**Product brief: six-axis arm for small spray cells**

**Who and why**
- A firm rents out compact paint-spraying cells. Its units are moved often, knocked about, and run by people who didn't install them.
- It needs a small, air-purged six-axis industrial arm on its own pedestal.
- Volume: 300 a year.

**Work**
- Payload 3 kg, tool included, with its centre of mass up to 50 mm ahead of the tool flange and 30 mm off its axis.
- Reach 560 mm, from shoulder axis to wrist centre.
- First axis sweeps at least 300°.
- Speed at least 400°/s on the first three axes and 500°/s on the wrist axes.
- Returns to a taught point within 0.05 mm.

**Place**
- Solvent vapour, Zone 1; pressurised enclosure to IEC 60079-2. Sealed to IP65.
- Paint mist settles on everything, and the arm is wiped down between colours.
- The fixed part stands within 500 x 400 mm. Stretched upright, the arm clears a 1.3 m booth roof.
- Two people carry it: 55 kg at most, complete.

**Must fit**
- Tool flange: ISO 9409-1-31.5-4-M5.
- Floor: four M12 anchors, pattern free.
- The existing controller cabinet: single-phase 220 V, 2.2 kVA. Its leads end in flameproof plugs, M36 x 1.5 for power and M25 x 1.5 for encoders.
- Shop air at 6 bar. The spray tool needs one air supply close to the wrist.

**When things go wrong**
- Loss of power: the loaded arm stays where it is.
- Cabinet switched off: the arm still knows its position afterwards.
- Control failure at full speed: the first axis is still brought to rest, and whatever that damages is replaced without taking the arm apart.

# The design

**1. What the payload asks of each joint**

Stretched level, 3 kg acts 560 + 68 + 50 = 678 mm from J2: 3 × 9.81 × 0.678 = 20 N m. The links add an estimated 34 N m. At J3 the payload gives 12 N m and the links about 10.

| Axis | Holds, N m | Motor torque × ratio × 0.7 | Reducer's mean limit | Set rated / peak | Speed |
|---|---|---|---|---|---|
| J1 | acceleration only | 1.27 × 81: 72 | 61 | 58 / 96 | 450°/s |
| J2 | 54 | 1.27 × 81: 72 | 61 | 58 / 96 | 450°/s |
| J3 | 22 | 0.64 × 71.4: 32 | 34 | 26 / 44 | 525°/s |
| J4 | 3.6 (payload) | 0.32 × 60: 13 | 9 | 7 / 23 | 600°/s |
| J5 | 3.6 (payload) | 0.16 × 61.5: 6.9 | 7.7 | 5 / 15 | 600°/s |
| J6 | 0.9 | 0.16 × 30: 3.4 | 3.4 | 3 / 4.5 | 800°/s |

The fastest motor is J3's: 87.5 rpm × 71.4 = 6,250 rpm, under the servos' 6,500. J6 takes ratio 30, because at its 800°/s a ratio of 50 would need 6,667 rpm.

All six reducers are strain wave units with crossed-roller output bearings. A planetary box has backlash between its teeth, which at 628 mm from J2 would use up the 0.05 mm quickly.

**2. Keep paint off the cables**

An external hose package is easy to change, but it gathers paint and snags in a rented cell. It would also need sealing of its own in the vapour. So the leads run inside the castings, which form one pressurised room with the pedestal.

That decides the structure. The turret, upper arm and forearm each end in a fork. Drives lie on the far side and the harness on the near side, where each fork has a removable cheek. A one-sided arm has fewer pieces, but drive and cables then share one side and the reducer's bearing takes all the bending. Here a thin ball bearing on a hollow stub shares it: 75 x 90 x 7 at J2 and J3, 35 x 44 x 5 at J5. Each can float 0.3 mm endwise, so it doesn't fight the reducer.

**3. Put the J2 motor on its axis**

A belt would let the motor sit in the turret. The chamber there is about 30 mm high and the servo is 60 mm square, so J2 would rise by at least 30 mm. Instead the motor lies in the upper arm's hub, on a turned adapter that centres it on the reducer. Its encoder ends inside the hollow stub.

J1, J3, J4 and J5 have belts, which bring their motors beside the axis. That leaves J1 and J4 free for hollow reducers and cables. The J6 motor drives its reducer directly from the wrist's tail.

**4. Links that are hollow and stiff**

The links are sand castings in A356, aged to T6 and impregnated against leaks. Milling from solid can't reach all of their rooms, and 300 sets a year don't justify die-casting tools. Cores leave the rooms; the seats are milled afterwards. Walls are generally 5 mm, and 4 mm beyond J3, where each gram loads J2 most. The upper arm bows backward to give the folded forearm room.

**5. Let the cables turn**

- The harness fills 41% of the steel sleeves in J1 and J4, so it can twist there. The sleeves keep it off the fast input shafts.
- J2 has a bow, J3 about two turns like a clock spring, J4 a coil and J5 one loop.
- Saddles, clips and a tie hold the harness on both sides of J1 to J5, so no joint pulls on a plug.
- J4 has an estimated 0.58 m between clamps: 200° / 0.58 = 345° a metre. Its life has to be tested.

**6. Purge from the far end**

Air delivered only to the pedestal would leave the wrist stagnant. A tube takes it to the wrist, with a branch to the J3 belt's room, and it returns through the castings to a 25 mbar relief valve. Once the purge valve shuts, a 0.8 mm bleed makes up for leaks: 0.5 mm² at 3 bar absolute passes about 14 l/min. Two transmitters watch pressure and a third the outlet flow.

These parts would burden the arm, so they stand beside the pedestal under a folded hood. The pedestal is a welded S235 box. Its service wall is 12 mm thick for blind threads, the other walls 6 mm. The 14 mm top takes the arm's M10 bolts.

**7. A stop that gives way**

A rigid J1 stop would pass the whole shock into the castings. A steel pin bends instead. A hardened dog under the turret meets it at 171°, just past the 170° range. The overrun carries an estimated 82 J; the pin's 12 mm root folds at about 6.5 kN and takes it up. The bent pin stays inside its slot and comes down with its holder, once the base's side plate and the battery board are off.

**8. Remember and hold**

Every motor has a brake and an absolute encoder. Two lithium cells keep the turn counts. Either does it alone, so they are changed one after the other. They stay live when the air is off and vapour can creep in, so before release their circuit through all six encoders must be made intrinsically safe (IEC 60079-11). Whether the encoders still count then has to be tested.

**Making**

- Links, base and most covers: sand cast, milled, painted.
- Pedestal: laser-cut plate, welded; seats milled after welding, then powder coated.
- Hood, shelf, saddles: cut and folded sheet.
- Motor plates, adapter, manifold, pulleys: 6061, milled or turned.
- Sleeves, stop, dog, J3 shaft, tool flange: turned steel. Cable guards: turned acetal.
- Gaskets: 0.8 mm sponge, squeezed to 0.5 mm by lands round the screws. The lands also earth the covers.
- Bought: servos, reducers, belts, bearings, FKM lip seals, flameproof sockets and transmitters, valves.

**Assembly and service**

1. Weld, machine and coat the pedestal.
2. Fit the stop, J1 reducer and motor to the base; add turret and J1 sleeve.
3. Build the upper arm with its J2 and J3 drives and the elbow, then close its fork.
4. Hang it in the turret and close that fork.
5. Build wrist and forearm, bolt them to the elbow, add the J4 motor.
6. Clamp the harness, which was drawn through each joint while that was open, and fit the covers.
7. Bolt the arm to the pedestal; add service plate, purge parts and hood. Test for leaks and set the zeros.

Covers give access to belts and plugs. Slack in the leads lets the service plate come off.

**Check against the brief**

- Reach: met, 260 + 300 = 560 mm.
- Payload: not shown. J2's 54 N m lies only 7% under its rated 58 and rests on the links' estimated 34. They have to be weighed, and J2's heat tested in the closed arm; if either is too much, J2 needs a larger drive.
- First-axis sweep: met, 340° against 300°.
- Speeds: to be tested under load. The motors' 6,500 rpm allow 450°/s or more on J1 to J3 and 600°/s or more on the wrist, but at 400°/s and full stretch J2 needs 54 × 7.0 / 0.7 = 540 W from a 400 W motor and J3 22 × 7.0 / 0.7 = 220 W from a 200 W one, which they can give only briefly. Their torque curves must be checked for that before release; if they fall short, larger motors are needed.
- Return within 0.05 mm: to be tested.
- Zone 1: not yet met, because of the cells' circuit and the unguarded hood; to be tested and certified once both are changed. IP65: to be tested and certified.
- Wiping down: not yet met. No cable runs outside the links, but recessed screws will hold paint. Before release solvent-proof plugs must fill the recesses flush, and grip the screw heads, as most recesses run out over an edge; wiping is then to be tested.
- Floor space: 433 x 343 mm over hood and glands, which leaves 67 and 57 mm for the hood's guard; to be checked with it.
- Height upright: met, 187 + 328 + 260 + 300 + 68 = 1,143 mm against 1,300.
- Mass: about 48.4 kg estimated with the harness but without the hood's guard; to be weighed with it.
- Carrying and knocks: not shown. Where two people grip it, and what knocks do to hood, glands and bearings, has still to be worked out.
- Flange, anchors, shop air: met, with four M5 on 31.5 mm, four 14 mm holes for M12, and a regulator from 6 bar to the purge's 2.
- Cabinet plugs: not shown. The sockets' M36 and M25 x 1.5 threads are drawn only behind their flanges, not in front, where the cabinet's plugs go on. The buyer has still to give the plugs' coupling, contact layout and key, and sockets must be chosen to suit. The purge valve and the transmitters need leads of their own. Tool air leaves from the forearm; its flow through a 4 mm tube is to be tested.
- Supply: not shown. The motors total 1,200 W at their shafts against 2.2 kVA; losses, power factor and the 24 V and 5 V loads have still to be added. Short peaks are to be tested.
- Holding without power: met. J2's brake gives 1.3 × 81 = 105 N m against 54, J3's 0.64 × 71.4 = 46 against 22.
- Position with the cabinet off: to be tested.
- Stopping J1: to be tested. The pin is used up by one full-speed hit.

Weak spots that stay open: J2 has only 4 N m of rated torque in hand at full stretch, so hard acceleration there uses its peak rating. J1, J4 and J6 rely on their reducers' bearings alone, whose moment ratings must be confirmed. J2 to J6 have no hard stops; before release it must be worked out where an overrun would harm the harness or the base, and stops added there. As drawn, only the controller keeps the wrist off the base and hood.

For the hood, with live purge gear under it, that isn't enough: before release it must get a steel guard that takes the wrist's blow at full speed, faced with conductive rubber, as aluminium can strike sparks from rusty steel. The guard's thickness, its fixing and the room it needs to give way have still to be worked out, within the 6.6 kg left under the limit. The model doesn't yet have this guard, the plugs in the screw recesses or the intrinsically safe circuit for the cells.

design.py (build123d, millimetres) builds the pieces and their assembly, and ends with product, the parts list, where each made piece names the folder of its shop programs. Its other words: bodies: what moves as one, the first standing still; joins: how the copies of a body hold; joints: a tree, each at 0 in the pose drawn; stops: copies that meet at the end of a range; couples: gears, screws, belts and cables; cables: drawn only; order: each copy with the way it comes from, and how far; show: about six seconds of the product at work; stands: false if it is held, hung or bolted down; mounted: what a wall, door or bench holds; yearly: how many are made in a year; spec: the ratings, loads, sizes and flows of such a product; drives: what moves each axis; tools: tool points with their payload. Part 1 of 5:

FILE: design.py
"""Six-axis arm, 3 kg at 560 mm, purged version on a pedestal with a service hood.

Drives lie on the far side (+y) of each fork, the harness on the near side (-y),
where each fork has a cheek that comes off.
"""
import math
from collections import defaultdict
from dataclasses import dataclass
from functools import cache

from build123d import *


# ---------------------------------------------------------------- axes
PEDESTAL_H = 187
GASKET, GASKET_GAP = 0.8, 0.5  # sponge gaskets; lands round the screws of each cover keep the gap and earth the cover
J2_HEIGHT, UPPER_ARM_L, J4_OFFSET, FOREARM_L, FLANGE_X = 328, 260, 20, 300, 68
J2_POSE, J3_POSE, J6_POSE = -20, 120, -15  # from the upright, stretched arm

WORLD = Location()
BASE = Pos(0, 0, PEDESTAL_H)
TURRET = BASE * Pos(0, 0, J2_HEIGHT)  # origin on J2
ARM = TURRET * Rot(0, J2_POSE, 0)  # z toward J3
FORE = ARM * Pos(0, 0, UPPER_ARM_L) * Rot(0, J3_POSE - 90, 0) * Pos(0, 0, J4_OFFSET)  # elbow and forearm, x along J4
WRIST = FORE * Pos(FOREARM_L, 0, 0)  # origin at the wrist centre

# ---------------------------------------------------------------- pedestal and hood
BOX_X0, BOX_X1, BOX_Y, BOX_WALL = -171, 100, 93, 6
WINDOW_WALL, SEAT_DEPTH, SEAT_LAP = 12, 1, 1.5  # thick enough for blind threads; its seat is milled after welding
BOX_MID = (BOX_X0 + BOX_X1) / 2
FOOT_L, FOOT_W, FOOT_T, ANCHOR_D, ANCHOR_IN = 381, 206, 8, 14, 15
TOP_LAP, TOP_RIM, TOP_T = 9, 4, 14
TOP_HOLE_D, FOOT_GROOVE = 140, (165.5, 170.5, 1.5)  # the groove is for an O-ring 166 x 2
WALL_H = PEDESTAL_H - TOP_T - FOOT_T
SERVICE_X0, SERVICE_X1, SERVICE_Z0, SERVICE_Z1, SERVICE_T, SERVICE_R = -158, 88, 14, 168, 5, 10
SERVICE_LAP, SERVICE_CORE, CORE_GAP = 13, 15, 0.7  # its rim round the window; its thickness and play in the window
SERVICE_Y = SEAT_DEPTH - BOX_Y - GASKET_GAP - SERVICE_T
HOOD_X0, HOOD_X1, HOOD_Y0, HOOD_Y1, HOOD_H, HOOD_T, HOOD_BEND = -238.5, 194.5, -228, -98, 161, 2, 1
ARCH_X, ARCH_W, ARCH_H, NOTCH_W, NOTCH_H = 39, 70, 94, 41, 39
STATIONS_X, STATION_Y = (-173, -42, 133), -160  # the three pressure transmitters
HOOD_HOLE_D, HOOD_SCREW_AT = 16, (-134, -142)
GAUGE_Z, GAUGE_D, GAUGE_L, GLAND_Z, GLAND_TIP, GLAND_FLATS = 50, 72, 76, 16, -240, 24
GLAND_THREAD, ENTRY_DEPTH = 15, 17  # the thread is the flame path, ten turns long
SHELF_X0, SHELF_X1, SHELF_Y, SHELF_Z, SHELF_LEG, SHELF_T, SHELF_BEND = -200, 160, -185, 131, 30, 3, 3
MANIFOLD_X, MANIFOLD_Z, MANIFOLD_W, MANIFOLD_H, MANIFOLD_T = -107, 63, 40, 68, 21
PORT_STEP, PORT_DEPTH, PORT_FLOOR, SEAT_D = 17, 9, 16, 4  # regulator above the middle, valve below
POWER_AT, ENCODER_AT = (54, 48), (14, 82)  # sockets behind the arch
TOOL_AIR_AT, OUTLET_AT, PLATE_EARTH_AT, BLEED_D = (12, 40), (-36, 86), (-30, 50), 0.8
SENSE_X, SENSE_Z, SENSE_PORT_Z, PLATE_SADDLE_AT = (-135, 62), 93, 100, (10, 135)  # tappings for the transmitters

# ---------------------------------------------------------------- base (z from the foot's underside)
BASE_FOOT, BASE_FOOT_T, BASE_FOOT_R, BASE_FOOT_EDGE, BASE_BOLTS = 175, 12, 10, 1.2, 150
BASE_R0, BASE_R1, BASE_H, WALL = 86, 81, 155, 5
SPIGOT_D, SPIGOT_Z, DECK_Z, J1_SEAT_Z = 129, 163, 147.5, 159
REAR_X, REAR_Y, REAR_H, REAR_END_LOW, REAR_END_HIGH, REAR_WALL = -BASE_FOOT / 2, 63, 152, -139, -128, 4
REAR_PAD_X0, REAR_PAD_X1, REAR_PAD_Y0, REAR_PAD_Y1, REAR_PAD_H = -122, -106, -52, -30, 2
REAR_EDGE = 8.5  # of the rear housing, and of the base's neck in line with it
REAR_DOOR_Y, REAR_DOOR_Z = 47, 6
SIDE_Y, SIDE_T, SIDE_R, SIDE_EDGE, BASE_BLEND = -86, 4, 4, 0.8, 3
SIDE_OUTLINE = [(-51.5, 14), (43, 14), (43, 143), (-43, 143)]
SIDE_BOSS = [(-54, 5), (47.5, 5), (44.5, 144.5), (-44.5, 144.5)]
SIDE_WINDOW = [(-33, 25), (32, 25), (32, 132), (-33, 132)]
JACK_HOLES, PLUG_AT = [(-38, 128), (38, 28)], (20, 106)
PLUG_BOSS_D, PLUG_L = 22, 12
BOARD_W, BOARD_H, BOARD_T, BOARD_Y, BOARD_Z = 58, 88, 1.6, -65, 72
BOARD_R, BOARD_HOLE_D, BOARD_PLUG_X, CELLS_X, CELL_PEG, CELL_PEG_D = 2, 4.3, 10, (-19, -1), (6, 23.25), 2.64
BOARD_HOLES = [(x, y) for x in (-23, 23) for y in (-38, 38)]
J1_CENTRES, J1_MOTOR_Z, PLATE_60 = 87.5, 120, 6
EAR_X, EAR_Y0, EAR_Y1, EAR_H = -120, 38, 53, 16  # carry the J1 motor plate
STOP_R, STOP_Z, STOP_SLOT = 54, 135, (42, 13)  # the J1 stop, and the slot in the deck in which it bends and through which it comes out
STOP_SPAN, STOP_PAD_D, STOP_PAD_H = 56, 20, 2  # three pads under the deck carry its holder
HOLDER_L, HOLDER_W, HOLDER_H, HOLDER_LUG = 76, 24, 27, 4
DOG_BOSS_D, DOG_SEAT, DOG_PILOT, DOG_TIP = 26, 23, (15, 10), (8, 10)  # the dog under the turret that meets it: diameters and lengths

# ---------------------------------------------------------------- turret (z from J2)
TURRET_Z0 = BASE_H + 0.5 - J2_HEIGHT
# z; x at y = 0; a point of the front; the crease; y at x = 0
TURRET_ROWS = [
    (TURRET_Z0, 78.5, (73.5, 27.6), (60.8, 50), 78.5), (-160, 78.3, (73.2, 27.8), (60.6, 50), 78.4),
    (-147, 78, (72.5, 28.8), (59, 51.5), 78.7), (-134, 77.5, (69.5, 33.5), (53, 60), 79.5),
    (-121, 77, (64.5, 40.5), (46, 69), 81.2), (-108, 76.4, (58.5, 47.5), (39.5, 77), 83.7),
    (-96, 75.5, (53, 53.5), (34, 83.5), 87), (-85, 73, (44.5, 59.5), (31.5, 87.5), 89.8),
    (-74, 66, (38.5, 63), (31.3, 89.5), 92), (-62, 56, (38, 63), (32.5, 91), 93.8),
    (-50, 51, (41, 63), (35.3, 92.3), 95.3), (-37, 52, (46.3, 63), (40.3, 93.6), 96.8),
    (-25, 57, (52, 63), (46, 94.6), 98), (-12, 61, (56.3, 63), (50.7, 95.3), 98.8),
    (0, 62, (57.5, 63), (52, 95.5), 99)]
CREASE = 4  # how far the crease is rounded to each side
TURRET_IN, TURRET_OUT, TURRET_SPLIT, TURRET_LEDGE = 63, 84, -46, -158
FLOOR_Z, FLOOR_SLOPE, FLOOR_FILLET, FLOOR_T = -96.5, 7, 14, 6
FLOOR = Pos(0, 0, FLOOR_Z) * Rot(0, -FLOOR_SLOPE, 0)  # falls toward the rear
TURRET_COVER_END = [(-40, -84), (0, -95.5), (40, -84)]
J1_FLANGE_Z, J1_PAD_D, CHAMBER_R, DUCT_W, DUCT_Y = -132, 69, 70, 50, -72
HUB_PAD_D, NECK_POCKET_Y = 120, 69  # what is faced inside the cheeks; the floor of a pocket in the far one
LID_L, LID_W, LID_R, LID_T, LID_HOLE_L, LID_HOLE_W = 104, 80, 8, 4, 92, 70  # flush with the floor
LID_POINTS = [(x, y) for x in (-44, 44) for y in (-32, 32)]
J2_ADAPTER_Y, J2_SEAT_Y, ADAPTER_D, ADAPTER_T, NOTCH_Y = 41, 49, 106, 10, -77

# ---------------------------------------------------------------- upper arm (z from J2 toward J3)
HUB_R, ELBOW_END_R, FRONT_R, BACK_R, BOSS_R, ARM_DRAFT = 57, 51, 240, 600, 47.1, 1.2
BOSS_FOOT_R, BOSS_BLEND = BOSS_R + 0.8, 6
ARM_HALF, ARM_OUT, ARM_SPLIT, ARM_FORK, ARM_CROTCH = 62, 81, -44, 58, 143
LONG_COVER_Y, LONG_COVER_EDGE, LONG_COVER_DRAFT, COVER_T, RIM = 96.5, 6, 5, 4, 5.5
ARM_POCKET_Y, J3_SEAT_Y, J3_PAD_Y, J3_PAD_D = 71, 64, 55, 76
CARTRIDGE_D, CARTRIDGE_FLANGE_D, CARTRIDGE_T, CARTRIDGE_IN = 32, 48, 5, 12  # holds the J3 input shaft
J3_MOTOR_AT = (-22.5, 105.5)  # where its belt is tight, with room under the crotch to slacken it
CONNECTOR_AT, BRANCH_AT, ARM_CLIP_AT = (-35, 156), (-3, 156), (-37, 222)  # under the near long cover
HUB_SADDLE_Y, HUB_SADDLE_Z, HUB_SADDLE_PAD = -53, 44, (52, 12)  # inside the cheek, over the J2 stub

# ---------------------------------------------------------------- elbow and forearm (x along J4, J3 at z = -J4_OFFSET)
LIGHT_WALL = 4  # beyond J3, where each gram loads J2 most
ELBOW_HALF, ELBOW_R, ELBOW_DISC_R, ELBOW_FRONT, ELBOW_REAR = 57, 58, 50.5, 65, -49
# x, half width, underside, top, corner radius
ELBOW_ROWS = [(ELBOW_REAR - 3, 43.6, -70, 28, 28), (-28, 46.5, -69, 36, 30), (-4, 48.5, -63, 41.5, 33), (20, 48.3, -55, 44.3, 37),
              (44, 46.5, -48, 45.1, 42), (ELBOW_FRONT + 3, 45, -45, 45, 44.5)]
ELBOW_CAP_ROWS = [(0, 44, -70, 29, 28), (-9, 42.5, -69.6, 24.5, 27), (-17, 40, -69, 19, 26), (-24, 36, -67, 12, 24), (-29, 30, -63, 4, 21)]
ELBOW_PAD_X0, ELBOW_PAD_X1, ELBOW_PAD_Y, ELBOW_PAD_Z = 46, 59, 19, 47
J3_DECK_Y = 41  # the back of the deck that carries the J3 reducer; it runs out to the barrel's wall, behind the seal's seat
J3_HEADS_D, J4_HEADS_D = 61, 51  # pads under the heads of the reducers' screws
ELBOW_CLIP_X, ELBOW_CLIP_AT, CLIP_BOSS_D, CLIP_BOSS_L = -40, (-18, 17), 10, 12  # a boss that hangs from the roof
J4_DECK_X, J4_SEAT_X, J4_MOTOR_X, J4_CENTRES, PLATE_40 = 36, 67.5, 17, 42, 5
FORE_ROOT, FORE_HALF, FORE_R, FORE_EDGE, FORE_OUT, FORE_FORK = ELBOW_FRONT + 0.5, 51.5, 38.5, 4, 42, 34
FORE_ROWS = [(FORE_ROOT, 45, -45, 45, 44.5), (80, 45.5, -44.5, 44.5, 42), (94, 47.2, -43, 43, 33.5), (108, 49.2, -41.2, 41.2, 22.5),
             (122, 50.8, -39.6, 39.6, 12), (136, 51.4, -38.7, 38.7, 5.7), (150, FORE_HALF, -FORE_R, FORE_R, FORE_EDGE)]
FORE_SPLIT, FORE_LEDGE, FORE_CROTCH, FORE_CROTCH_R = -24, 83, 230, 15
FORE_COVER_END = [(134, 42), (104, 29), (88, 0)]
FORE_PAD_X0, FORE_PAD_X1, FORE_PAD_Y, FORE_PAD_Z = 122, 202, 11, 42
SPARE_PORTS_X, TOOL_PORT_X = (150, 160, 170, 180), 191
FORE_WALL_Y, FORE_CLIP_AT, AIR_PAD_X0, AIR_PAD_T, J5_WELL_Y = 37, (162, -4), 141, 8.5, 22
ELBOW_LUG_Y, FORE_LUG_AT, FORE_LUG_Y, LUG_PAD_D = -31.5, (162, 20), 34, 12  # earth lugs
FORE_COVER_IN, BELT_ROOM_Y, BELT_ROOM_W, J5_FLOOR_Y, J5_MOTOR_Y, J5_MOTOR_X, J5_SEAT_Y, FORE_DUCT_Y = 48, 49, 34, 41, 29, 196.5, 20.5, -38.5
FORE_DUCT_X, FORE_DUCT_R = 265, 26.5  # the harness's way in the cheek, with room for a loop round J5

# ---------------------------------------------------------------- wrist (x along J6)
WRIST_R, WRIST_HALF, NECK_D, NECK_X = FORE_R, 33.5, 66, 44
TAIL_X, TAIL_Y, TAIL_Z, TAIL_R, CAP_T, CAP_EDGE = -44, 29, 30, 9, 12.5, 1
J6_MOTOR_X, J6_DECK_X, J6_PILOT_X, J6_RING_X, J6_OUTPUT_X = 24, 33, 37.5, 49, 53
RING_T, RING_BOSS_D, RING_L, RING_PCD = 5, 55, 9, 60
# ISO 9409-1-31.5-4-M5
FLANGE_D, FLANGE_PCD, FLANGE_RECESS_D, FLANGE_PIN_D = 40, 31.5, 20, 5
COLLAR_D, COLLAR_X, FLANGE_RECESS, FLANGE_PILOT_D, FLANGE_PILOT = 45, 61, 9, 30, 2
COLLAR_CONE, RING_PILOT = (0.8, 2.5), 2.5  # the lead-in for the J6 seal, deep and long; the reducer's boss that centres the seal ring

MARK_W, MARK_L, MARK_DEEP = 1, 5, 0.6  # the axes' zero marks
BASE_MARK_Y, J1_MARK_Y, J2_MARK_X, ARM_MARK_Y, ARM_MARK_D = -80.7, -78.1, 56.7, 58, 2
LEAD_IN = 0.5
TIGHT = 0.02  # interference where a bearing or a dowel is pressed in, and play where a part slips on
FLOAT, STUB_PLAY = 0.3, 0.02  # end and side play of a support bearing on its stub, a g6 seat; the reducer opposite locates the link
PITCH = {2.5: 0.45, 3: 0.5, 4: 0.7, 5: 0.8, 6: 1, 8: 1.25, 10: 1.5}
CLEARANCE = {2.5: 2.9, 3: 3.4, 4: 4.5, 5: 5.5, 6: 6.6, 10: 11}
HEAD_D = {2.5: 4.5, 3: 5.5, 4: 7, 5: 8.5, 6: 10, 10: 16}
LAND_D = {3: 5.6, 4: 7}  # round a cover's screw
WASHER = {3: (3.2, 7, 0.5), 4: (4.3, 8, 0.8), 10: (10.5, 18, 1.6)}  # bore, outside, thickness
WEAR_T = 0.5  # hardened rings that give the lip seals their track on aluminium
LINER_T, LINER_PLAY, LINER_RIM, LINER_NOSE, BARB = 1.5, 0.15, 2.5, 3.5, 0.35  # acetal guards for the harness snap into place


# ---------------------------------------------------------------- places and plain features
def toward(way, x=0, y=0, z=0):
    """A place at x, y, z whose own z points along "+x", "-y" and so on."""
    turn = {"+z": (0, 0, 0), "-z": (180, 0, 0), "+y": (-90, 0, 0), "-y": (90, 0, 0), "+x": (0, 90, 0), "-x": (0, -90, 0)}[way]
    return Pos(x, y, z) * Rot(*turn)


def ring(pcd, count, first=0):
    return [(pcd / 2 * math.cos(a), pcd / 2 * math.sin(a)) for a in (math.radians(first + 360 * k / count) for k in range(count))]


def crossing(a, ra, b, rb, side):
    """One of the two points at ra from a and rb from b."""
    span = (b - a).length
    way, along = (b - a) / span, (ra * ra - rb * rb + span * span) / (2 * span)
    return a + way * along + Vector(way.Y, -way.X) * side * math.sqrt(ra * ra - along * along)


def on_y(side, y, points, frame=WORLD, angles=()):
    """Places at (x, z) points of the plane y, looking to that side (1 far, -1 near); their x is turned toward z by angles."""
    return [frame * toward("+y" if side > 0 else "-y", x, y, z) * Rot(0, 0, -side * a) for (x, z), a in zip(points, angles or [0] * len(points))]


def on(place, points):
    return [place * Pos(u, v) for u, v in points]


def turned(profile):
    """A profile of (radius, z) turned about z."""
    return Solid.revolve(Face(Wire.make_polygon([(r, 0, z) for r, z in profile])), 360, Axis.Z)


def rod(d, z0, z1, x=0, y=0):
    return Solid.make_cylinder(d / 2, abs(z1 - z0), Plane((x, y, min(z0, z1))))


def rod_y(d, y0, y1, x=0, z=0):
    return toward("+y", x, 0, z) * rod(d, y0, y1)


def rod_x(d, x0, x1, y=0, z=0):
    return toward("+x", 0, y, z) * rod(d, x0, x1)


def block(x0, x1, y0, y1, z0, z1):
    return Solid.make_box(abs(x1 - x0), abs(y1 - y0), abs(z1 - z0), Plane((min(x0, x1), min(y0, y1), min(z0, z1))))


def outline(points, radius=0):
    """A flat polygon, its corners rounded."""
    with BuildSketch() as s:
        Polygon(*points, align=None)
        if radius:
            fillet(s.vertices(), radius)
    face = s.sketch.face()
    return face if face.normal_at().Z > 0 else -face


def oblong(u0, u1, v0, v1, radius=0):
    return outline([(u0, v0), (u1, v0), (u1, v1), (u0, v1)], radius)


def at_y(face, y):
    """A flat outline of (x, z) stood up in the plane y."""
    return Plane.XZ.offset(-y) * face


def slab_y(face, y0, y1):
    return Solid.extrude(at_y(face, y0), (0, y1 - y0, 0))


def slab_x(face, x0, x1):
    return Solid.extrude(Plane.YZ.offset(x0) * face, (x1 - x0, 0, 0))


def slab_z(face, z0, z1):
    return Solid.extrude(Plane.XY.offset(z0) * face, (0, 0, z1 - z0))


def lofted(rows, wall=0):
    """A smooth body along x through rounded sections; with wall, the room inside it."""
    return Solid.make_loft([(Plane.YZ.offset(x) * oblong(-y + wall, y - wall, z0 + wall, z1 - wall, r - wall)).outer_wire() for x, y, z0, z1, r in rows])


def within(frame, *features):
    """Features that are placed in the product, as a piece in that frame sees them."""
    return [frame.inverse() * solid for feature in features for solid in feature]


def cut(frame, *features):
    """Takes features, which are placed in the product, out of the piece that is being built in that frame."""
    add(within(frame, *features), mode=Mode.SUBTRACT)


def face_at(shape, place):
    """The largest face of a shape that lies in the plane of place, laid flat there."""
    flat = [f for f in (place.inverse() * shape).faces() if f.geom_type == GeomType.PLANE and abs(f.center().Z) < 1e-3 and abs(f.normal_at().Z) > 0.999]
    return max(flat, key=lambda f: f.area)


@dataclass
class Bore:
    """A round pocket, its mouth at place; a fit (H7) has a lead-in."""
    place: Location
    d: float
    depth: float
    fit: bool = False

    def __iter__(self):
        r, c = self.d / 2, LEAD_IN * self.fit
        yield self.place * turned([(0, -self.depth), (r, -self.depth), *([(r, -c)] if c else []), (r + c, 0), (0, 0)])

    def from_behind(self, short=0):
        """The same hole through a wall, seen from its other end."""
        return Bore(self.place * toward("-z", z=short - self.depth), self.d, self.depth)


@dataclass
class Holes:
    """Tapped or reamed holes, their mouths at places. A blind one runs on at the drill's size and ends in its point."""
    places: list
    d: float
    depth: float
    through: bool = False
    pitch: float = 0
    reamed: bool = False

    def __post_init__(self):
        self.pitch = 0 if self.reamed else self.pitch or PITCH[self.d]
        self.drill = round(self.d - (self.pitch or 0.2), 2 if self.d < 3 else 1)
        self.drilled = self.depth + (1 if self.reamed else math.ceil(3 * self.pitch + 0.1) / 2)

    def __iter__(self):
        r, core = self.d / 2, self.drill / 2
        end = [(0, -self.depth)] if self.through else [(core, -self.depth), (core, -self.drilled), (0, -self.drilled - core * math.tan(math.radians(20)))]
        hole = turned([(0, 0), (r, 0), (r, -self.depth), *end])
        return (place * hole for place in self.places)

    def threads(self, frame):
        ends = [(frame.inverse() * p, frame.inverse() * p * Pos(0, 0, -self.depth)) for p in self.places]
        return [{"male": False, "d": self.d, "pitch": self.pitch, "from": list(a.position), "to": list(b.position)} for a, b in ends]


FASTENERS = defaultdict(list)  # piece name: the places of its copies


def enlist(piece, places):
    first = len(FASTENERS[piece]) + 1
    FASTENERS[piece] += places
    return [f"{piece}-{first + k}" for k in range(len(places))]


@dataclass
class Screws:
    """Screws whose heads bear at places, through grip into tapped holes."""
    places: list
    d: float
    length: float
    grip: float
    kind: str = "Cap screw"
    through: float = 0  # thickness of the tapped piece, where the hole goes through it
    sink: tuple = ()  # counterbore: diameter, depth
    slot: float = 0  # travel along the place's x, to tension a belt
    open: float = 0  # how far the counterbore runs out along the place's x
    washer: float = 0  # thickness of what lies under the head

    def __post_init__(self):
        self.washer = WASHER[self.d][2] if self.kind == "Washer screw" else self.washer
        self.copies = enlist(f"{self.kind} M{self.d}x{self.length}", [p * Pos(0, 0, self.washer) for p in self.places])
        depth = self.through or math.ceil(2 * (self.length - self.washer - self.grip + 1.5 * PITCH[self.d])) / 2
        self.tapped = Holes([p * Pos(0, 0, -self.grip) for p in self.places], self.d, depth, bool(self.through))
        self.hole_d = math.ceil(CLEARANCE[self.d]) if self.slot else CLEARANCE[self.d]
        self.countersink = 2.24 * self.d if self.kind == "Countersunk screw" else 0

    @property
    def clear(self):
        r = self.hole_d / 2
        if self.slot:
            with BuildSketch() as s:
                SlotCenterToCenter(self.slot, self.hole_d)
            return [p * slab_z(s.sketch.face(), -self.grip, 0) for p in self.places]
        mouth = [(r, r - self.countersink / 2), (self.countersink / 2, 0), (0, 0)] if self.countersink else [(r, 0), (0, 0)]
        if self.sink and not self.open:
            mouth = [(r, 0), (self.sink[0] / 2, 0), (self.sink[0] / 2, self.sink[1]), (0, self.sink[1])]
        hole = turned([(0, -self.grip), (r, -self.grip), *mouth])
        return [p * hole for p in self.places] + self.notches

    @property
    def notches(self):
        if not self.open:
            return []
        with BuildSketch() as s:
            with Locations((self.open / 2, 0)):
                SlotCenterToCenter(self.open, self.sink[0])
        return [p * slab_z(s.sketch.face(), 0, self.sink[1]) for p in self.places]

    def lands(self, run_out=0):
        """What stands on a cover's seat round its screws, as high as the gasket's gap; near an edge it runs out along the place's x."""
        with BuildSketch() as s:
            with Locations((run_out / 2, 0)):
                SlotCenterToCenter(run_out, LAND_D[self.d]) if run_out else Circle(LAND_D[self.d] / 2)
        return [p * slab_z(s.sketch.face(), -self.grip, GASKET_GAP - self.grip) for p in self.places]


@dataclass
class Stub:
    """A hollow stub that stands on foot, with a collar for a seal's wear ring and a seat for a support bearing; the harness runs through it."""
    foot: Location
    bearing: tuple
    seal: tuple
    gap: float  # to the link opposite
    through: float
    lined: float  # from its end to the step behind which the liner's bead catches

    def __post_init__(self):
        bore, _, width = self.bearing
        self.collar, self.shoulder = self.seal[0] - 2 * WEAR_T, self.gap + self.seal[2]
        self.seat, self.width, self.length = bore - STUB_PLAY, width + FLOAT, self.shoulder + width
        self.track = (self.collar, self.shoulder - 0.5)
        self.housing = Bore(self.foot * toward("-z", z=self.gap), self.bearing[1] - TIGHT, self.length - self.gap, True)  # of bearing and seal
        self.end = self.foot * Pos(0, 0, self.length)
        self.bore = Bore(self.end, bore - 8, self.through)
        self.step = Bore(self.bore.from_behind().place, self.bore.d + 3, self.through - self.lined)

    def way(self, d, depth):
        """The hole behind the bearing's outer ring."""
        return Bore(self.end * toward("-z"), d, depth)

    def solid(self, frame):
        r, collar, step, top = self.seat / 2, self.collar / 2, self.length - self.width, self.length
        return frame.inverse() * self.foot * turned([(0, -1), (collar, -1), (collar, step), (r, step), (r, top - LEAD_IN), (r - LEAD_IN, top), (0, top)])


@dataclass
class Mark:
    """A zero mark in the face at place: a line along its x, from start out over the edge."""
    place: Location
    start: float
    edge: float

    def __iter__(self):
        yield self.place * block(self.start, self.edge + 1, -MARK_W / 2, MARK_W / 2, -MARK_DEEP, 0)


@dataclass
class Dowels:
    """Two dowels across a joint face, at places whose z points to the piece that comes off; that has a hole and a slot."""
    places: list
    d: float
    length: float

    def __post_init__(self):
        self.copies = enlist(f"Dowel {self.d}x{self.length}", [p * Pos(0, 0, -self.length / 2) for p in self.places])
        self.fast = Holes(self.places, self.d - TIGHT, self.length / 2 + 0.5, reamed=True)
        self.loose = Holes([self.places[0] * Rot(180, 0, 0)], self.d + TIGHT, self.length / 2 + 0.5, reamed=True)

    @property
    def slot(self):
        first = (self.places[1].inverse() * self.places[0]).position
        with BuildSketch() as s:
            SlotCenterToCenter(1, self.loose.d, rotation=math.degrees(math.atan2(first.Y, first.X)))
        return [self.places[1] * slab_z(s.sketch.face(), 0, self.loose.depth)]


# ---------------------------------------------------------------- drives
@dataclass(frozen=True)
class Servo:
    """A framed servo: flange face at z = 0, shaft toward +z. Its one socket lies on the +x side of the encoder, and takes an angled plug whose leads leave toward +y."""
    watts: int
    torque: float
    holds: float  # the brake's torque
    stator: float
    shaft_l: float
    grams: int
    size: int
    pilot: float
    pcd: float
    screw: int
    flange: float
    corner: float
    shaft: float
    flat: float
    rotor: float
    encoder_d: float
    encoder: float
    socket: tuple  # from and to in x, height
    plug: float  # its height over the socket
    exits: tuple  # of the power and the encoder lead: x, depth behind the brake

    def screws(self, place, length, through):
        return Screws(on(place * toward("-z", 0, 0, -self.flange), ring(self.pcd, 4, 45)), self.screw, length, self.flange, through=through)

    def back(self, place, turn):
        """The back of the brake, with the encoder turned to the side that suits its leads."""
        return place * Pos(0, 0, -self.stator - BRAKE_L) * Rot(0, 0, turn)

    def plug_screw(self, back):
        return Screws([back * toward("-z", sum(self.socket[:2]) / 2, (PLUG_Y0 + POST_Y) / 2, -POST_H - PLUG_EAR)], 2.5, 8, PLUG_EAR, through=POST_H)


@dataclass(frozen=True)
class Reducer:
    """A hat-type strain wave unit: the flexspline's flange at z = 0, the circular spline's face at z = high."""
    size: int
    ratio: int
    outer_d: float
    outer_pcd: float
    ring: float
    inner_d: float
    inner_pcd: float
    high: float
    grams: int
    ends: tuple = ()  # bosses with the input shaft's own bearings and seals, on the flexspline and on the circular spline: diameter, length

    @property
    def cup(self):
        return round(2.54 * self.size, 1)  # the size is the pitch diameter in tenths of an inch


@dataclass(frozen=True)
class Pulley:
    """HTD teeth over a hub; the hub's end is at z = 0, a set screw comes in from +x."""
    teeth: int
    pitch: int
    bore: float
    flat: float
    hub_d: float
    hub: float
    width: float
    screw: tuple  # thread, length, z
    flange: float = 0

    @property
    def radius(self):
        return self.teeth * self.pitch / (2 * math.pi) - HTD[self.pitch][0]

    def grooves(self):
        """For each groove the centre of its round floor, between the centres of the two rounded tips."""
        _, width, deep, _ = HTD[self.pitch]
        tip, floors = TIP_R[self.pitch], (Vector(q) for q in ring(2 * (self.radius - deep) + width, self.teeth, 180 / self.teeth))
        return [(crossing(Vector(), self.radius - tip, c, width / 2 + tip, 1), c, crossing(Vector(), self.radius - tip, c, width / 2 + tip, -1)) for c in floors]

    def set_screw(self, place):
        d, length, z = self.screw
        return enlist(f"Thread lock set screw M{d}x{length}", [place * toward("+x", self.flat + length, 0, z)])

    @property
    def tapped(self):
        d, _, z = self.screw
        r = self.hub_d / 2 if z < self.hub else self.radius
        return Holes([toward("+x", r, 0, z)], d, r - self.bore / 2 + 1.5, through=True)


BRAKE_L, PLUG_Y0, PLUG_Y1, PLUG_NOSE, PLUG_EAR, POST_Y, POST_H = 24, -12.5, 9, 3.5, 2, -6.5, 9  # the plug's ear is screwed to a post
ANCHOR_X, ANCHOR_W, ANCHOR_Y, ANCHOR_T, ANCHOR_H, TIE_W, TIE_T = -8.5, 9, 20, 1.2, 8, 2.5, 0.8  # the small motors have a tab for a cable tie
FRAME_60 = dict(size=60, pilot=50, pcd=70, screw=4, flange=7, corner=78, shaft=14, flat=6, rotor=32, encoder_d=42, encoder=26,
                socket=(17, 28.5, 4.5), plug=6.5, exits=((25.3, 7.5), (20.3, 7.5)))
FRAME_40 = dict(size=40, pilot=30, pcd=46, screw=3, flange=5, corner=53, shaft=8, flat=3.5, rotor=20, encoder_d=27, encoder=18,
                socket=(11, 19.5, 9), plug=9, exits=((15.3, 15.6), (15.3, 12)))
HTD = {3: (0.38, 2, 1.25, 1.2), 5: (0.57, 3, 2.15, 1.7)}  # pitch line over the tips, groove width and depth, belt's back
TIP_R = {3: 0.3, 5: 0.5}
SERVO_400, SERVO_200 = Servo(400, 1.27, 1.3, 62, 25, 1740, **FRAME_60), Servo(200, 0.64, 0.64, 46, 30, 1260, **FRAME_60)
SERVO_100, SERVO_50 = Servo(100, 0.32, 0.32, 46, 18, 620, **FRAME_40), Servo(50, 0.16, 0.16, 32, 18, 520, **FRAME_40)
HOLLOW_20, SIZE_20 = Reducer(20, 80, 90, 84, 20, 70, 62, 29, 1380, ((50, 11), (40, 6))), Reducer(20, 80, 90, 84, 20, 70, 62, 29, 810)
SIZE_17, HOLLOW_14 = Reducer(17, 50, 80, 74, 18, 60, 54, 26.5, 570), Reducer(14, 50, 70, 64, 16.5, 50, 44, 23.5, 710, ((36, 8), (34, 8)))
FLAT_14 = Reducer(14, 80, 70, 64, 10, 50, 44, 17.5, 380, ((19, -5.5), (19, 3)))  # its inner bearing lies in the cup
CUP_11_RATIO, CUP_11_D, CUP_11_NOSE_D, CUP_11_GRAMS = 30, 52, 35, 300  # the one stock ratio that gives J6 its speed within the motor's
J1_TUBE, J4_TUBE = (30, 21), (20, 14)  # hollow input shafts: outside, bore
J1_SHAFT_OUT, J4_SHAFT_END, J5_SHAFT_END, SHAFT_OUT, SHAFT_IN = 33, 44.5, 27, 23.5, 19  # from each flexspline's flange; the last two are J3's

J1_UNIT, J2_UNIT = BASE * Pos(0, 0, J1_SEAT_Z), ARM * toward("+y", y=J2_SEAT_Y)
J3_UNIT, J4_UNIT = ARM * toward("-y", 0, J3_SEAT_Y, UPPER_ARM_L), FORE * toward("-x", J4_SEAT_X)
J5_UNIT, J6_UNIT = WRIST * toward("+y", y=J5_SEAT_Y), WRIST * toward("+x")
HALF_TURN = Rot(0, 0, 180)
J1_MOTOR, J2_MOTOR = BASE * Pos(-J1_CENTRES, 0, J1_MOTOR_Z), ARM * toward("+y", y=J2_ADAPTER_Y)
J3_MOTOR = ARM * toward("+y", J3_MOTOR_AT[0], J3_PAD_Y - PLATE_60, J3_MOTOR_AT[1])
J4_MOTOR = FORE * toward("+x", J4_MOTOR_X, 0, -J4_CENTRES) * HALF_TURN
J5_MOTOR = FORE * toward("+y", J5_MOTOR_X, J5_MOTOR_Y) * HALF_TURN
J6_MOTOR = WRIST * toward("+x", J6_MOTOR_X) * HALF_TURN
MOTORS = {1: (SERVO_400, J1_MOTOR), 2: (SERVO_400, J2_MOTOR), 3: (SERVO_200, J3_MOTOR), 4: (SERVO_100, J4_MOTOR), 5: (SERVO_50, J5_MOTOR), 6: (SERVO_50, J6_MOTOR)}
ENCODERS = {axis: servo.back(frame, turn) for (axis, (servo, frame)), turn in zip(MOTORS.items(), (-90, 180, 0, -90, -90, 0))}

J1_PULLEY, J1_PINION = Pulley(30, 5, 30, 14.3, 41, 8, 12, (4, 6, 4)), Pulley(30, 5, 14, 6, 28, 7, 10, (4, 6, 3.5), 1)
J3_PULLEY, J3_PINION = Pulley(35, 3, 12, 5.5, 14.5, 1.5, 10, (4, 6, 7)), Pulley(25, 3, 14, 6, 26, 16.5, 10, (4, 6, 13), 1)
J4_PULLEY, J4_PINION = Pulley(36, 3, 20, 9.5, 30, 4.5, 8, (3, 4, 8)), Pulley(30, 3, 8, 3.5, 0, 0, 7, (3, 6, 4.5), 1)
J5_PULLEY, J5_PINION = Pulley(20, 3, 6, 2.5, 0, 0, 6, (3, 4, 3)), Pulley(26, 3, 8, 3.5, 16, 6.4, 5.4, (3, 4, 3.2), 0.6)
CARTRIDGE_OUT = J3_SEAT_Y - ARM_POCKET_Y - CARTRIDGE_T
J1_PULLEY_AT, J1_PINION_AT = J1_UNIT * Pos(0, 0, -J1_SHAFT_OUT), J1_MOTOR * Pos(0, 0, 6.5)
J3_PULLEY_AT, J3_PINION_AT = J3_UNIT * toward("-z", z=CARTRIDGE_OUT), J3_MOTOR * Pos(0, 0, 11)
J4_PULLEY_AT, J4_PINION_AT = J4_UNIT * Pos(0, 0, J4_SHAFT_END - J4_PULLEY.hub - J4_PULLEY.width), J4_MOTOR * Pos(0, 0, 6)
J5_PULLEY_AT, J5_PINION_AT = J5_UNIT * Pos(0, 0, J5_SHAFT_END - J5_PULLEY.width) * Rot(0, 0, -90), J5_MOTOR * Pos(0, 0, 5.5) * Rot(0, 0, 90)
SET_SCREWS = {name: pulley.set_screw(place) for name, pulley, place in [
    ("J1 pulley", J1_PULLEY, J1_PULLEY_AT), ("J1 pinion", J1_PINION, J1_PINION_AT), ("J3 pulley", J3_PULLEY, J3_PULLEY_AT), ("J3 pinion", J3_PINION, J3_PINION_AT),
    ("J4 pulley", J4_PULLEY, J4_PULLEY_AT), ("J4 pinion", J4_PINION, J4_PINION_AT), ("J5 pulley", J5_PULLEY, J5_PULLEY_AT), ("J5 pinion", J5_PINION, J5_PINION_AT)]}
SHAFT_D, SHAFT_END_D, SHAFT_FLAT = 12, 8, 3.5  # the J3 input shaft
SHAFT_BEARING, SHAFT_SEAL = (SHAFT_D, 24, 6), (15, 24, 4)  # bore, outside, width
SHAFT_COLLAR_Z = CARTRIDGE_IN - SHAFT_SEAL[2]

# ---------------------------------------------------------------- screws, dowels and bores, from the floor up
# Every screw goes in with medium thread lock, which seals its thread too. The cheeks' joint faces, the reducers' flanges,
# the J3 cartridge and the seal ring are bedded in anaerobic flange sealant, of no thickness and not drawn
SERVICE = toward("-y", y=SERVICE_Y + SERVICE_T)  # the inner face of the plate's rim
SERVICE_FRONT = SERVICE * Pos(0, 0, SERVICE_T)
SIDE = BASE * toward("-y", y=SIDE_Y - GASKET_GAP)
BOARD = BASE * toward("-y", 0, BOARD_Y, BOARD_Z)
MANIFOLD = toward("-y", MANIFOLD_X, SERVICE_Y, MANIFOLD_Z)
LID = TURRET * FLOOR * Pos(0, 0, -LID_T)
REAR = BASE * Pos(REAR_X - GASKET_GAP, 0, 0)
ELBOW_CAP, TAIL_CAP = FORE * Pos(ELBOW_REAR - GASKET_GAP, 0, 0), WRIST * toward("-x", TAIL_X - GASKET_GAP)
FLANGE = J6_UNIT * Rot(0, 0, 90 + J6_POSE)  # the pin hole lies on its x

SERVICE_POINTS = [(x, z) for x in (-116, -42, 32) for z in (SERVICE_Z0 + 6, SERVICE_Z1 - 5)] + [(x, z) for x in (SERVICE_X0 + 6, SERVICE_X1 - 6) for z in (45, 91, 137)]
SERVICE_SCREWS = Screws(on(SERVICE_FRONT, SERVICE_POINTS), 4, 10, SERVICE_T + GASKET_GAP, "Countersunk screw")
SHELF_SCREWS = Screws(on_y(-1, SERVICE_Y - SHELF_T, [(x, SHELF_Z - 19) for x in (-125, -75, 55)]), 5, 12, SHELF_T)
SPACER = Pos(*HOOD_SCREW_AT, SHELF_Z)
SPACER_L = HOOD_H - HOOD_T - SHELF_Z
SPACER_SCREW = Screws([SPACER * toward("-z", z=-SHELF_T)], 3, 10, SHELF_T)
HOOD_SCREW = Screws([Pos(*HOOD_SCREW_AT, HOOD_H)], 3, 10, HOOD_T, "Countersunk screw")
MANIFOLD_SCREWS = Screws(on(MANIFOLD * Pos(0, 0, MANIFOLD_T), [(-14.5, -6), (14.5, 6)]), 4, 30, MANIFOLD_T)
EARTH_AT = (10, 90)
BONDED_SEAL = (5.7, 10, 1)  # under the heads of screws that reach into the purged room: bore, outside, thickness
LUG_T, LUG_L = 1.6, 16
EARTH_SCREWS = Screws([toward("+x", BOX_X1, *EARTH_AT), toward("-x", BOX_X0, *EARTH_AT)], 5, 16, 0, "Earth screw", BOX_WALL, washer=BONDED_SEAL[2])
PLATE_LUG = toward("+y", PLATE_EARTH_AT[0], SERVICE_Y + SERVICE_CORE, PLATE_EARTH_AT[1]) * HALF_TURN
PLATE_EARTH_SCREW = Screws([PLATE_LUG], 5, 8, 0, "Earth screw", washer=LUG_T)
POWER_HOLE, ENCODER_HOLE = (Holes(on(SERVICE_FRONT, [at]), d, SERVICE_CORE, True, 1.5) for at, d in ((POWER_AT, 36), (ENCODER_AT, 25)))
OUTLET_HOLE = Holes(on(SERVICE_FRONT, [OUTLET_AT]), 16, SERVICE_CORE, True, 1.5)
AIR_HOLES = Holes(on(SERVICE_FRONT, [(MANIFOLD_X, MANIFOLD_Z - PORT_STEP), *((x, SENSE_Z) for x in SENSE_X)]), 5, SERVICE_CORE, True)
UNION_HOLE = Holes(on(SERVICE_FRONT, [TOOL_AIR_AT]), 12, SERVICE_CORE, True, 1)
PORTS = Holes(on(MANIFOLD * Pos(0, 0, MANIFOLD_T), [(0, PORT_STEP), (0, -PORT_STEP)]), 12, PORT_DEPTH, pitch=1)
PORT_FLOORS = [Bore(place, PORTS.drill, PORT_FLOOR) for place in PORTS.places]
PASSAGE_MOUTH = MANIFOLD * toward("+y", 0, MANIFOLD_H / 2, MANIFOLD_T - 12.5)
PASSAGE_PLUG = Holes([PASSAGE_MOUTH], 8, 10)
PASSAGE, VALVE_SEAT = Bore(PASSAGE_MOUTH, PASSAGE_PLUG.drill, MANIFOLD_H / 2 + PORT_STEP - 3), Bore(PORTS.places[1], SEAT_D, MANIFOLD_T)
PASSAGE_SCREW = enlist("Thread seal set screw M8x8", [PASSAGE_MOUTH])
MANIFOLD_SEAL = Bore(MANIFOLD * toward("-z", 0, -PORT_STEP), 11, 1.2)
BLEED = Bore(MANIFOLD_SEAL.place * Pos(3.5, 0), BLEED_D, MANIFOLD_T - PORT_FLOOR)  # past the valve's seat

FOOT_GRIP = 9
FOOT_BOLTS = Screws(on(BASE * Pos(0, 0, FOOT_GRIP), [(x * BASE_BOLTS / 2, y * BASE_BOLTS / 2) for x in (-1, 1) for y in (-1, 1)]),
                    10, 25, FOOT_GRIP, "Foot bolt", TOP_T, (19, 4.5), washer=WASHER[10][2])
FOOT_DOWELS = Dowels(on(BASE, [(78, 55), (-55, -78)]), 6, 12)
SIDE_SCREWS = Screws(on(SIDE * Pos(0, 0, SIDE_T), [(-38, 138), (38, 138), (-42, 78), (38, 78), (-46, 19), (38, 19)]), 3, 10, SIDE_T + GASKET_GAP, "Countersunk screw")
JACK_THREADS = Holes(on(SIDE * Pos(0, 0, SIDE_T), JACK_HOLES), 3, SIDE_T, True)
PLUG_HOLE = Holes(on(SIDE * Pos(0, 0, SIDE_T), [PLUG_AT]), 16, PLUG_L, True, 1.5)
BOARD_SCREWS = Screws(on(BOARD * Pos(0, 0, BOARD_T), BOARD_HOLES), 4, 8, BOARD_T)
REAR_POINTS = [(s * y, z) for s in (-1, 1) for y, z in ((56, 9), (53.5, 144))]
REAR_SCREWS = Screws([REAR * toward("-x", GASKET_GAP - 12, y, z) for y, z in REAR_POINTS], 4, 20, 12, sink=(8, 45))

J1_PLATE_SCREWS = Screws(on(BASE * Pos(0, 0, J1_MOTOR_Z + PLATE_60), [(x, y) for x in (-103, -114) for y in (-45.5, 45.5)]), 4, 16, PLATE_60, "Washer screw", EAR_H, slot=2)
J1_MOTOR_SCREWS = SERVO_400.screws(J1_MOTOR, 12, PLATE_60)
J1_RING = Screws(on(J1_UNIT * Pos(0, 0, HOLLOW_20.ring), ring(HOLLOW_20.outer_pcd, 12, 15)), 3, 30, HOLLOW_20.ring, through=J1_SEAT_Z - DECK_Z)
J1_OUT = Screws(on(TURRET * Pos(0, 0, J1_FLANGE_Z), ring(HOLLOW_20.inner_pcd, 12, 15)), 3, 16, 8)
BASE_BORES = [Bore(BASE * Pos(0, 0, SPIGOT_Z), HOLLOW_20.outer_d, SPIGOT_Z - J1_SEAT_Z, True), Bore(J1_UNIT, 52, J1_SEAT_Z - DECK_Z + 1)]
STOP = BASE * Pos(STOP_R, 0, STOP_Z)
STOP_SEAT, STOP_FLOOR_HOLE = Bore(STOP, 16, HOLDER_H - 2.5, True), Bore(STOP, 8, HOLDER_H)  # the second is for a drift
HOLDER_SCREWS = Screws(on(STOP * toward("-z", z=-HOLDER_H), ring(STOP_SPAN, 2, 90)), 6, 40, HOLDER_H)
UNDER_TURRET = lambda z: TURRET * toward("-z", z=z)
J1_BORES = [Bore(UNDER_TURRET(TURRET_Z0), 145, 8.5, True), Bore(UNDER_TURRET(TURRET_Z0 + 8.5), 124, 22),
            Bore(UNDER_TURRET(J1_FLANGE_Z - 10), HOLLOW_20.inner_d, 2, True), Bore(UNDER_TURRET(J1_FLANGE_Z - 8), 41, 9, True)]
DOG = UNDER_TURRET(J1_FLANGE_Z - 10) * Pos(-STOP_R, 0)
DOG_BORE, DOG_THREAD = Bore(DOG, *DOG_PILOT), Holes([DOG * Pos(0, 0, -DOG_PILOT[1])], 12, DOG_SEAT - DOG_PILOT[1], True, 1.5)
TURRET_LUG = TURRET * Pos(40.5, 0, J1_FLANGE_Z - 1) * Rot(0, 0, 90)
TURRET_EARTH_SCREW = Screws([TURRET_LUG], 5, 10, 0, "Earth screw", 9, washer=LUG_T)
SLEEVE_FLANGE_D, SLEEVE_FLANGE_T, SLEEVE_PILOT, SLEEVE_L, SLEEVE_TUBE = 55, 3, 1.5, 76, (20.2, 19)  # the tube's outside and bore
SLEEVE_SCREWS = Screws(on(TURRET * Pos(0, 0, J1_FLANGE_Z + SLEEVE_FLANGE_T), ring(48, 2)), 3, 10, SLEEVE_FLANGE_T, through=8)
LID_SCREWS = Screws(on(LID * Pos(0, 0, LID_T), LID_POINTS), 3, 10, LID_T + GASKET_GAP, "Countersunk screw")

TURRET_SPLIT_SCREWS = Screws(on_y(-1, TURRET_SPLIT - 4.5, [(55.5, -150), (-55.5, -150), (53, -103), (-55, -116)], TURRET), 5, 12, 4.5, "Cover screw", sink=(12, 40))
TURRET_DOWELS = Dowels(on_y(-1, TURRET_SPLIT, [(50, -130), (-50, -134)], TURRET), 4, 12)
TURRET_COVER_POINTS = [(0, 50.5), (48, 15.5), (-48, 15.5), (32, -49), (-32, -49)]
TURRET_COVER_SCREWS = {s: Screws(on_y(s, s * (TURRET_OUT + 5), TURRET_COVER_POINTS, TURRET, (90, 18, 162, -20, -160)), 3, 10, 5, "Cover screw", sink=(9, 12), open=5) for s in (1, -1)}
TURRET_COVER_LANDS = TURRET_COVER_SCREWS[1].lands(run_out=6)
J2_FACE_Y = J2_SEAT_Y + SIZE_20.high
J2_OUT = Screws(on_y(1, TURRET_OUT, ring(SIZE_20.inner_pcd, 12, 15), TURRET), 3, 16, TURRET_OUT - J2_FACE_Y)
J2_RING = Screws(on(J2_UNIT * Pos(0, 0, SIZE_20.ring), ring(SIZE_20.outer_pcd, 12, 15)), 3, 25, SIZE_20.ring, through=J2_SEAT_Y - J2_ADAPTER_Y)
J2_MOTOR_SCREWS = SERVO_400.screws(J2_MOTOR, 12, J2_SEAT_Y - J2_ADAPTER_Y)
ADAPTER_SCREWS = Screws(on(J2_MOTOR * Pos(0, 0, ADAPTER_T), ring(98, 8, 22.5)), 4, 16, ADAPTER_T)
ADAPTER_GROOVE = (58, 62, 1.15)  # for an O-ring 58 x 1.5
J2_CHEEK_BORES = [Bore(TURRET * toward("-y", y=y), d, depth, fit) for y, d, depth, fit in
                  [(TURRET_IN, 100, 5.5, True), (TURRET_IN + 5.5, 94, 6.5, False), (J2_FACE_Y - 3, SIZE_20.inner_d, 3, True), (J2_FACE_Y, 44, 7, False)]]
LARGE_BEARING, LARGE_SEAL, J5_BEARING, J5_SEAL = (75, 90, 7), (80, 90, 4), (35, 44, 5), (38, 44, 3)  # on the harness side: bore, outside, width
J2_STUB = Stub(ARM * toward("-y", y=-ARM_HALF), LARGE_BEARING, LARGE_SEAL, TURRET_IN - ARM_HALF, 18, 15)
J3_STUB = Stub(FORE * toward("-y", 0, -ELBOW_HALF, -J4_OFFSET), LARGE_BEARING, LARGE_SEAL, ARM_FORK - ELBOW_HALF, 19.5, 15)
J5_STUB = Stub(WRIST * toward("+y", y=-FORE_FORK), J5_BEARING, J5_SEAL, FORE_FORK - WRIST_HALF, 14, 10)
J2_BEARING_BORES, J3_BEARING_BORES, J5_BEARING_BORES = ([stub.housing, stub.way(d, depth)] for stub, d, depth in ((J2_STUB, 85, 11), (J3_STUB, 84, 3), (J5_STUB, 41, 3)))

SADDLE_SPAN, SADDLE_H, SADDLE_W, SADDLE_FOOT, SADDLE_T, SADDLE_HOLES = 28, 10, 10, 9, 1, 40
SADDLES = [*on_y(-1, DUCT_Y, [(0, -78)], TURRET), *on_y(1, HUB_SADDLE_Y, [(0, HUB_SADDLE_Z)], ARM), *on_y(1, SERVICE_Y + SERVICE_CORE, [PLATE_SADDLE_AT], angles=[180])]
TURRET_SADDLE_SCREWS, HUB_SADDLE_SCREWS, PLATE_SADDLE_SCREWS = (Screws(on(place * Pos(0, 0, SADDLE_T), ring(SADDLE_HOLES, 2)), 3, 6, SADDLE_T) for place in SADDLES)
# rubber-lined P-clips, DIN 3016: the screw at the origin, the loop toward -x, the harness along y
CLIP_W, CLIP_WALL, CLIP_TAB, CLIP_EAR, LARGE_CLIP, SMALL_CLIP = 9, 2, 1, 4.5, 12, 10
ARM_CLIP, FORE_CLIP = *on_y(-1, -ARM_POCKET_Y, [ARM_CLIP_AT], ARM, [180]), *on_y(-1, FORE_WALL_Y, [FORE_CLIP_AT], FORE)
ELBOW_CLIP = FORE * toward("-x", ELBOW_CLIP_X, *ELBOW_CLIP_AT)
ARM_CLIP_SCREW, ELBOW_CLIP_SCREW, FORE_CLIP_SCREW = (Screws([place * Pos(0, 0, CLIP_TAB)], 4, 8, CLIP_TAB, through=through)
                                                     for place, through in ((ARM_CLIP, 0), (ELBOW_CLIP, 0), (FORE_CLIP, FORE_OUT - FORE_WALL_Y)))
PLUG_SCREWS = {axis: MOTORS[axis][0].plug_screw(back) for axis, back in ENCODERS.items()}
CONNECTOR, BRANCH = on_y(-1, -ARM_POCKET_Y, [CONNECTOR_AT, BRANCH_AT], ARM)  # their y runs up the arm
CONNECTOR_W, CONNECTOR_H, CONNECTOR_SPLIT, CONNECTOR_L, CONNECTOR_EAR = 28, 16, 16, 26, 2
BRANCH_T, BRANCH_L, BRANCH_PORT = 8, 28, 5.5
CONNECTOR_SCREWS = Screws(on(CONNECTOR * Pos(-CONNECTOR_W / 2 - 5, 0, CONNECTOR_EAR), [(0, 4), (0, 12)]), 3, 6, CONNECTOR_EAR)
BRANCH_SCREW = Screws([BRANCH * Pos(0, 5, BRANCH_T)], 3, 12, BRANCH_T)

ADAPTER_BORES = [Bore(ARM * toward("+y", y=ARM_HALF), ADAPTER_D, ARM_HALF - J2_ADAPTER_Y, True), Bore(J2_MOTOR, 88, 13)]
ARM_SPLIT_SHOWN, ARM_SPLIT_LOW, ARM_SPLIT_HIGH, ARM_DOWEL_POINTS = [(31, 57), (-58, 57)], [(36, -34), (-36, -34)], [(8, 146), (-52, 146)], [(39, 33), (-55, 30)]
ARM_SPLIT_SCREWS = [Screws(on_y(-1, ARM_SPLIT - 7, ARM_SPLIT_SHOWN, ARM, (19, -174)), 5, 16, 7, "Cover screw", sink=(13, 12), open=9),
                    Screws(on_y(-1, ARM_SPLIT - 7, ARM_SPLIT_LOW, ARM), 5, 16, 7, sink=(10, 12)),
                    Screws(on_y(-1, ARM_SPLIT - 22.5, ARM_SPLIT_HIGH, ARM), 5, 30, 22.5, sink=(10, 6))]
ARM_DOWELS = Dowels(on_y(-1, ARM_SPLIT, ARM_DOWEL_POINTS, ARM), 4, 12)
LONG_COVER_POINTS = [(20, 301), (36.5, 228), (18.5, 138), (-24, 74.5), (-64, 139), (-45.5, 260)]
LONG_COVER_SCREWS = {s: Screws(on_y(s, s * (ARM_OUT + 6), LONG_COVER_POINTS, ARM, (64, -22, 0, -92, 178, 166)), 3, 12, 6, "Cover screw", sink=(9, 12), open=7) for s in (1, -1)}
J3_MOTOR_SCREWS = SERVO_200.screws(J3_MOTOR, 12, PLATE_60)
J3_PLATE_SCREWS = Screws([p * Rot(0, 0, 90) for p in on(J3_MOTOR * Pos(0, 0, ARM_POCKET_Y - J3_PAD_Y + PLATE_60), [(x, y) for x in (-32, 32) for y in (-13, 0)])],
                         4, 22, ARM_POCKET_Y - J3_PAD_Y, "Washer screw", PLATE_60, slot=2)
J3_WINDOW = Bore(ARM * toward("+y", J3_MOTOR_AT[0], ARM_POCKET_Y, J3_MOTOR_AT[1]), 50, ARM_POCKET_Y - J3_PAD_Y + 1)
J3_RING = Screws(on(J3_UNIT * toward("-z", z=J3_SEAT_Y - ARM_POCKET_Y), ring(SIZE_17.outer_pcd, 12, 15)), 3, 16, ARM_POCKET_Y - J3_SEAT_Y)
J3_CHEEK_BORES = [Bore(J3_UNIT * Pos(0, 0, J3_SEAT_Y - ARM_FORK), SIZE_17.outer_d, J3_SEAT_Y - ARM_FORK, True), Bore(J3_UNIT, CARTRIDGE_D, ARM_POCKET_Y - J3_SEAT_Y + 1, True)]
CARTRIDGE_SCREWS = Screws(on(J3_UNIT * toward("-z", z=CARTRIDGE_OUT), ring(40, 4, 45)), 3, 10, CARTRIDGE_T, "Countersunk screw", ARM_POCKET_Y - J3_SEAT_Y)
BELT_ROOM_NOZZLE, BELT_ROOM_VENT = (Bore(ARM * toward("+y", x, ARM_POCKET_Y, z), d, depth) for x, z, d, depth in ((8, 141, 4, 15), (-38, 168, 10, 6)))  # purge air

AT_J3 = lambda way, y: FORE * toward(way, 0, y, -J4_OFFSET)
J3_FACE_Y = J3_SEAT_Y - SIZE_17.high
J3_OUT = Screws(on(AT_J3("-y", J3_FACE_Y - 6), ring(SIZE_17.inner_pcd, 12)), 3, 12, 6)
J3_ELBOW_BORES = [Bore(AT_J3("+y", y), d, depth, fit) for y, d, depth, fit in
                  [(ELBOW_HALF, 90, 5, True), (ELBOW_HALF - 5, 82, 7.5, False), (J3_FACE_Y + 7, SIZE_17.inner_d, 7, True), (J3_FACE_Y, 40, 7, False)]]
J4_FACE_X = J4_SEAT_X - HOLLOW_14.high
J4_BORES = [Bore(FORE * toward("+x", x), d, depth, fit) for x, d, depth, fit in
            [(ELBOW_FRONT, 80, 5, True), (ELBOW_FRONT - 5, 72, 13, False), (J4_FACE_X + 3, HOLLOW_14.inner_d, 3, True), (J4_FACE_X, 35, 9, False)]]
J4_OUT = Screws(on(FORE * toward("-x", J4_DECK_X), ring(HOLLOW_14.inner_pcd, 8, 22.5)), 3, 16, J4_FACE_X - J4_DECK_X)
J4_RING = Screws(on(J4_UNIT * Pos(0, 0, HOLLOW_14.ring), ring(HOLLOW_14.outer_pcd, 8, 22.5)), 3, 25, HOLLOW_14.ring)
J4_MOTOR_SCREWS = SERVO_100.screws(J4_MOTOR, 10, PLATE_40)
LEG_Y0, LEG_Y1, LEG_Z0, LEG_Z1 = 19, 28, -27, -13  # of the J4 motor bracket
J4_BRACKET_SCREWS = Screws([FORE * toward("-x", J4_MOTOR_X, s * (LEG_Y0 + LEG_Y1) / 2, (LEG_Z0 + LEG_Z1) / 2) for s in (-1, 1)], 4, 30, J4_DECK_X - J4_MOTOR_X, "Washer screw", 11, slot=1.5)
ELBOW_CAP_POINTS = [(s * 32.5, z) for s in (-1, 1) for z in (17.5, -58.5)]
ELBOW_CAP_SCREWS = Screws([ELBOW_CAP * toward("-x", GASKET_GAP - 6, y, z) * Rot(0, 0, math.degrees(math.atan2(y, math.copysign(y, z)))) for y, z in ELBOW_CAP_POINTS],
                          3, 12, 6, "Cover screw", sink=(7.5, 25), open=6)
ELBOW_PAD_HOLES = Holes(on(FORE * Pos((ELBOW_PAD_X0 + ELBOW_PAD_X1) / 2, 0, ELBOW_PAD_Z), [(0, -13), (0, 13)]), 4, 6)
ELBOW_LUG = FORE * toward("-x", J4_DECK_X, ELBOW_LUG_Y)
ELBOW_EARTH_SCREW = Screws([ELBOW_LUG], 5, 8, 0, "Earth screw", 11, washer=LUG_T)

J4_SLEEVE_X, J4_SLEEVE_D, J4_SLEEVE_T, J4_SLEEVE_L, J4_SLEEVE_TUBE = 76, 26, 4, 59, (13.3, 12.3)  # its flange lies behind the reducer's boss
J4_SLEEVE = FORE * toward("-x", J4_SLEEVE_X)
FORE_ROOT_BORES = [Bore(FORE * toward("-x", FORE_ROOT), HOLLOW_14.outer_d, J4_SEAT_X - FORE_ROOT, True), Bore(J4_UNIT, HOLLOW_14.ends[0][0] + 1, J4_SLEEVE_X - J4_SEAT_X),
                   Bore(J4_SLEEVE, J4_SLEEVE_D, J4_SLEEVE_T, True), Bore(J4_SLEEVE * Pos(0, 0, -J4_SLEEVE_T), 22, 5)]
FORE_SPLIT_ROOT, FORE_SPLIT_TIP, FORE_DOWEL_POINTS = [(88, 30), (88, -30)], [(220, 30), (220, -30)], [(166, 31), (172, -31)]
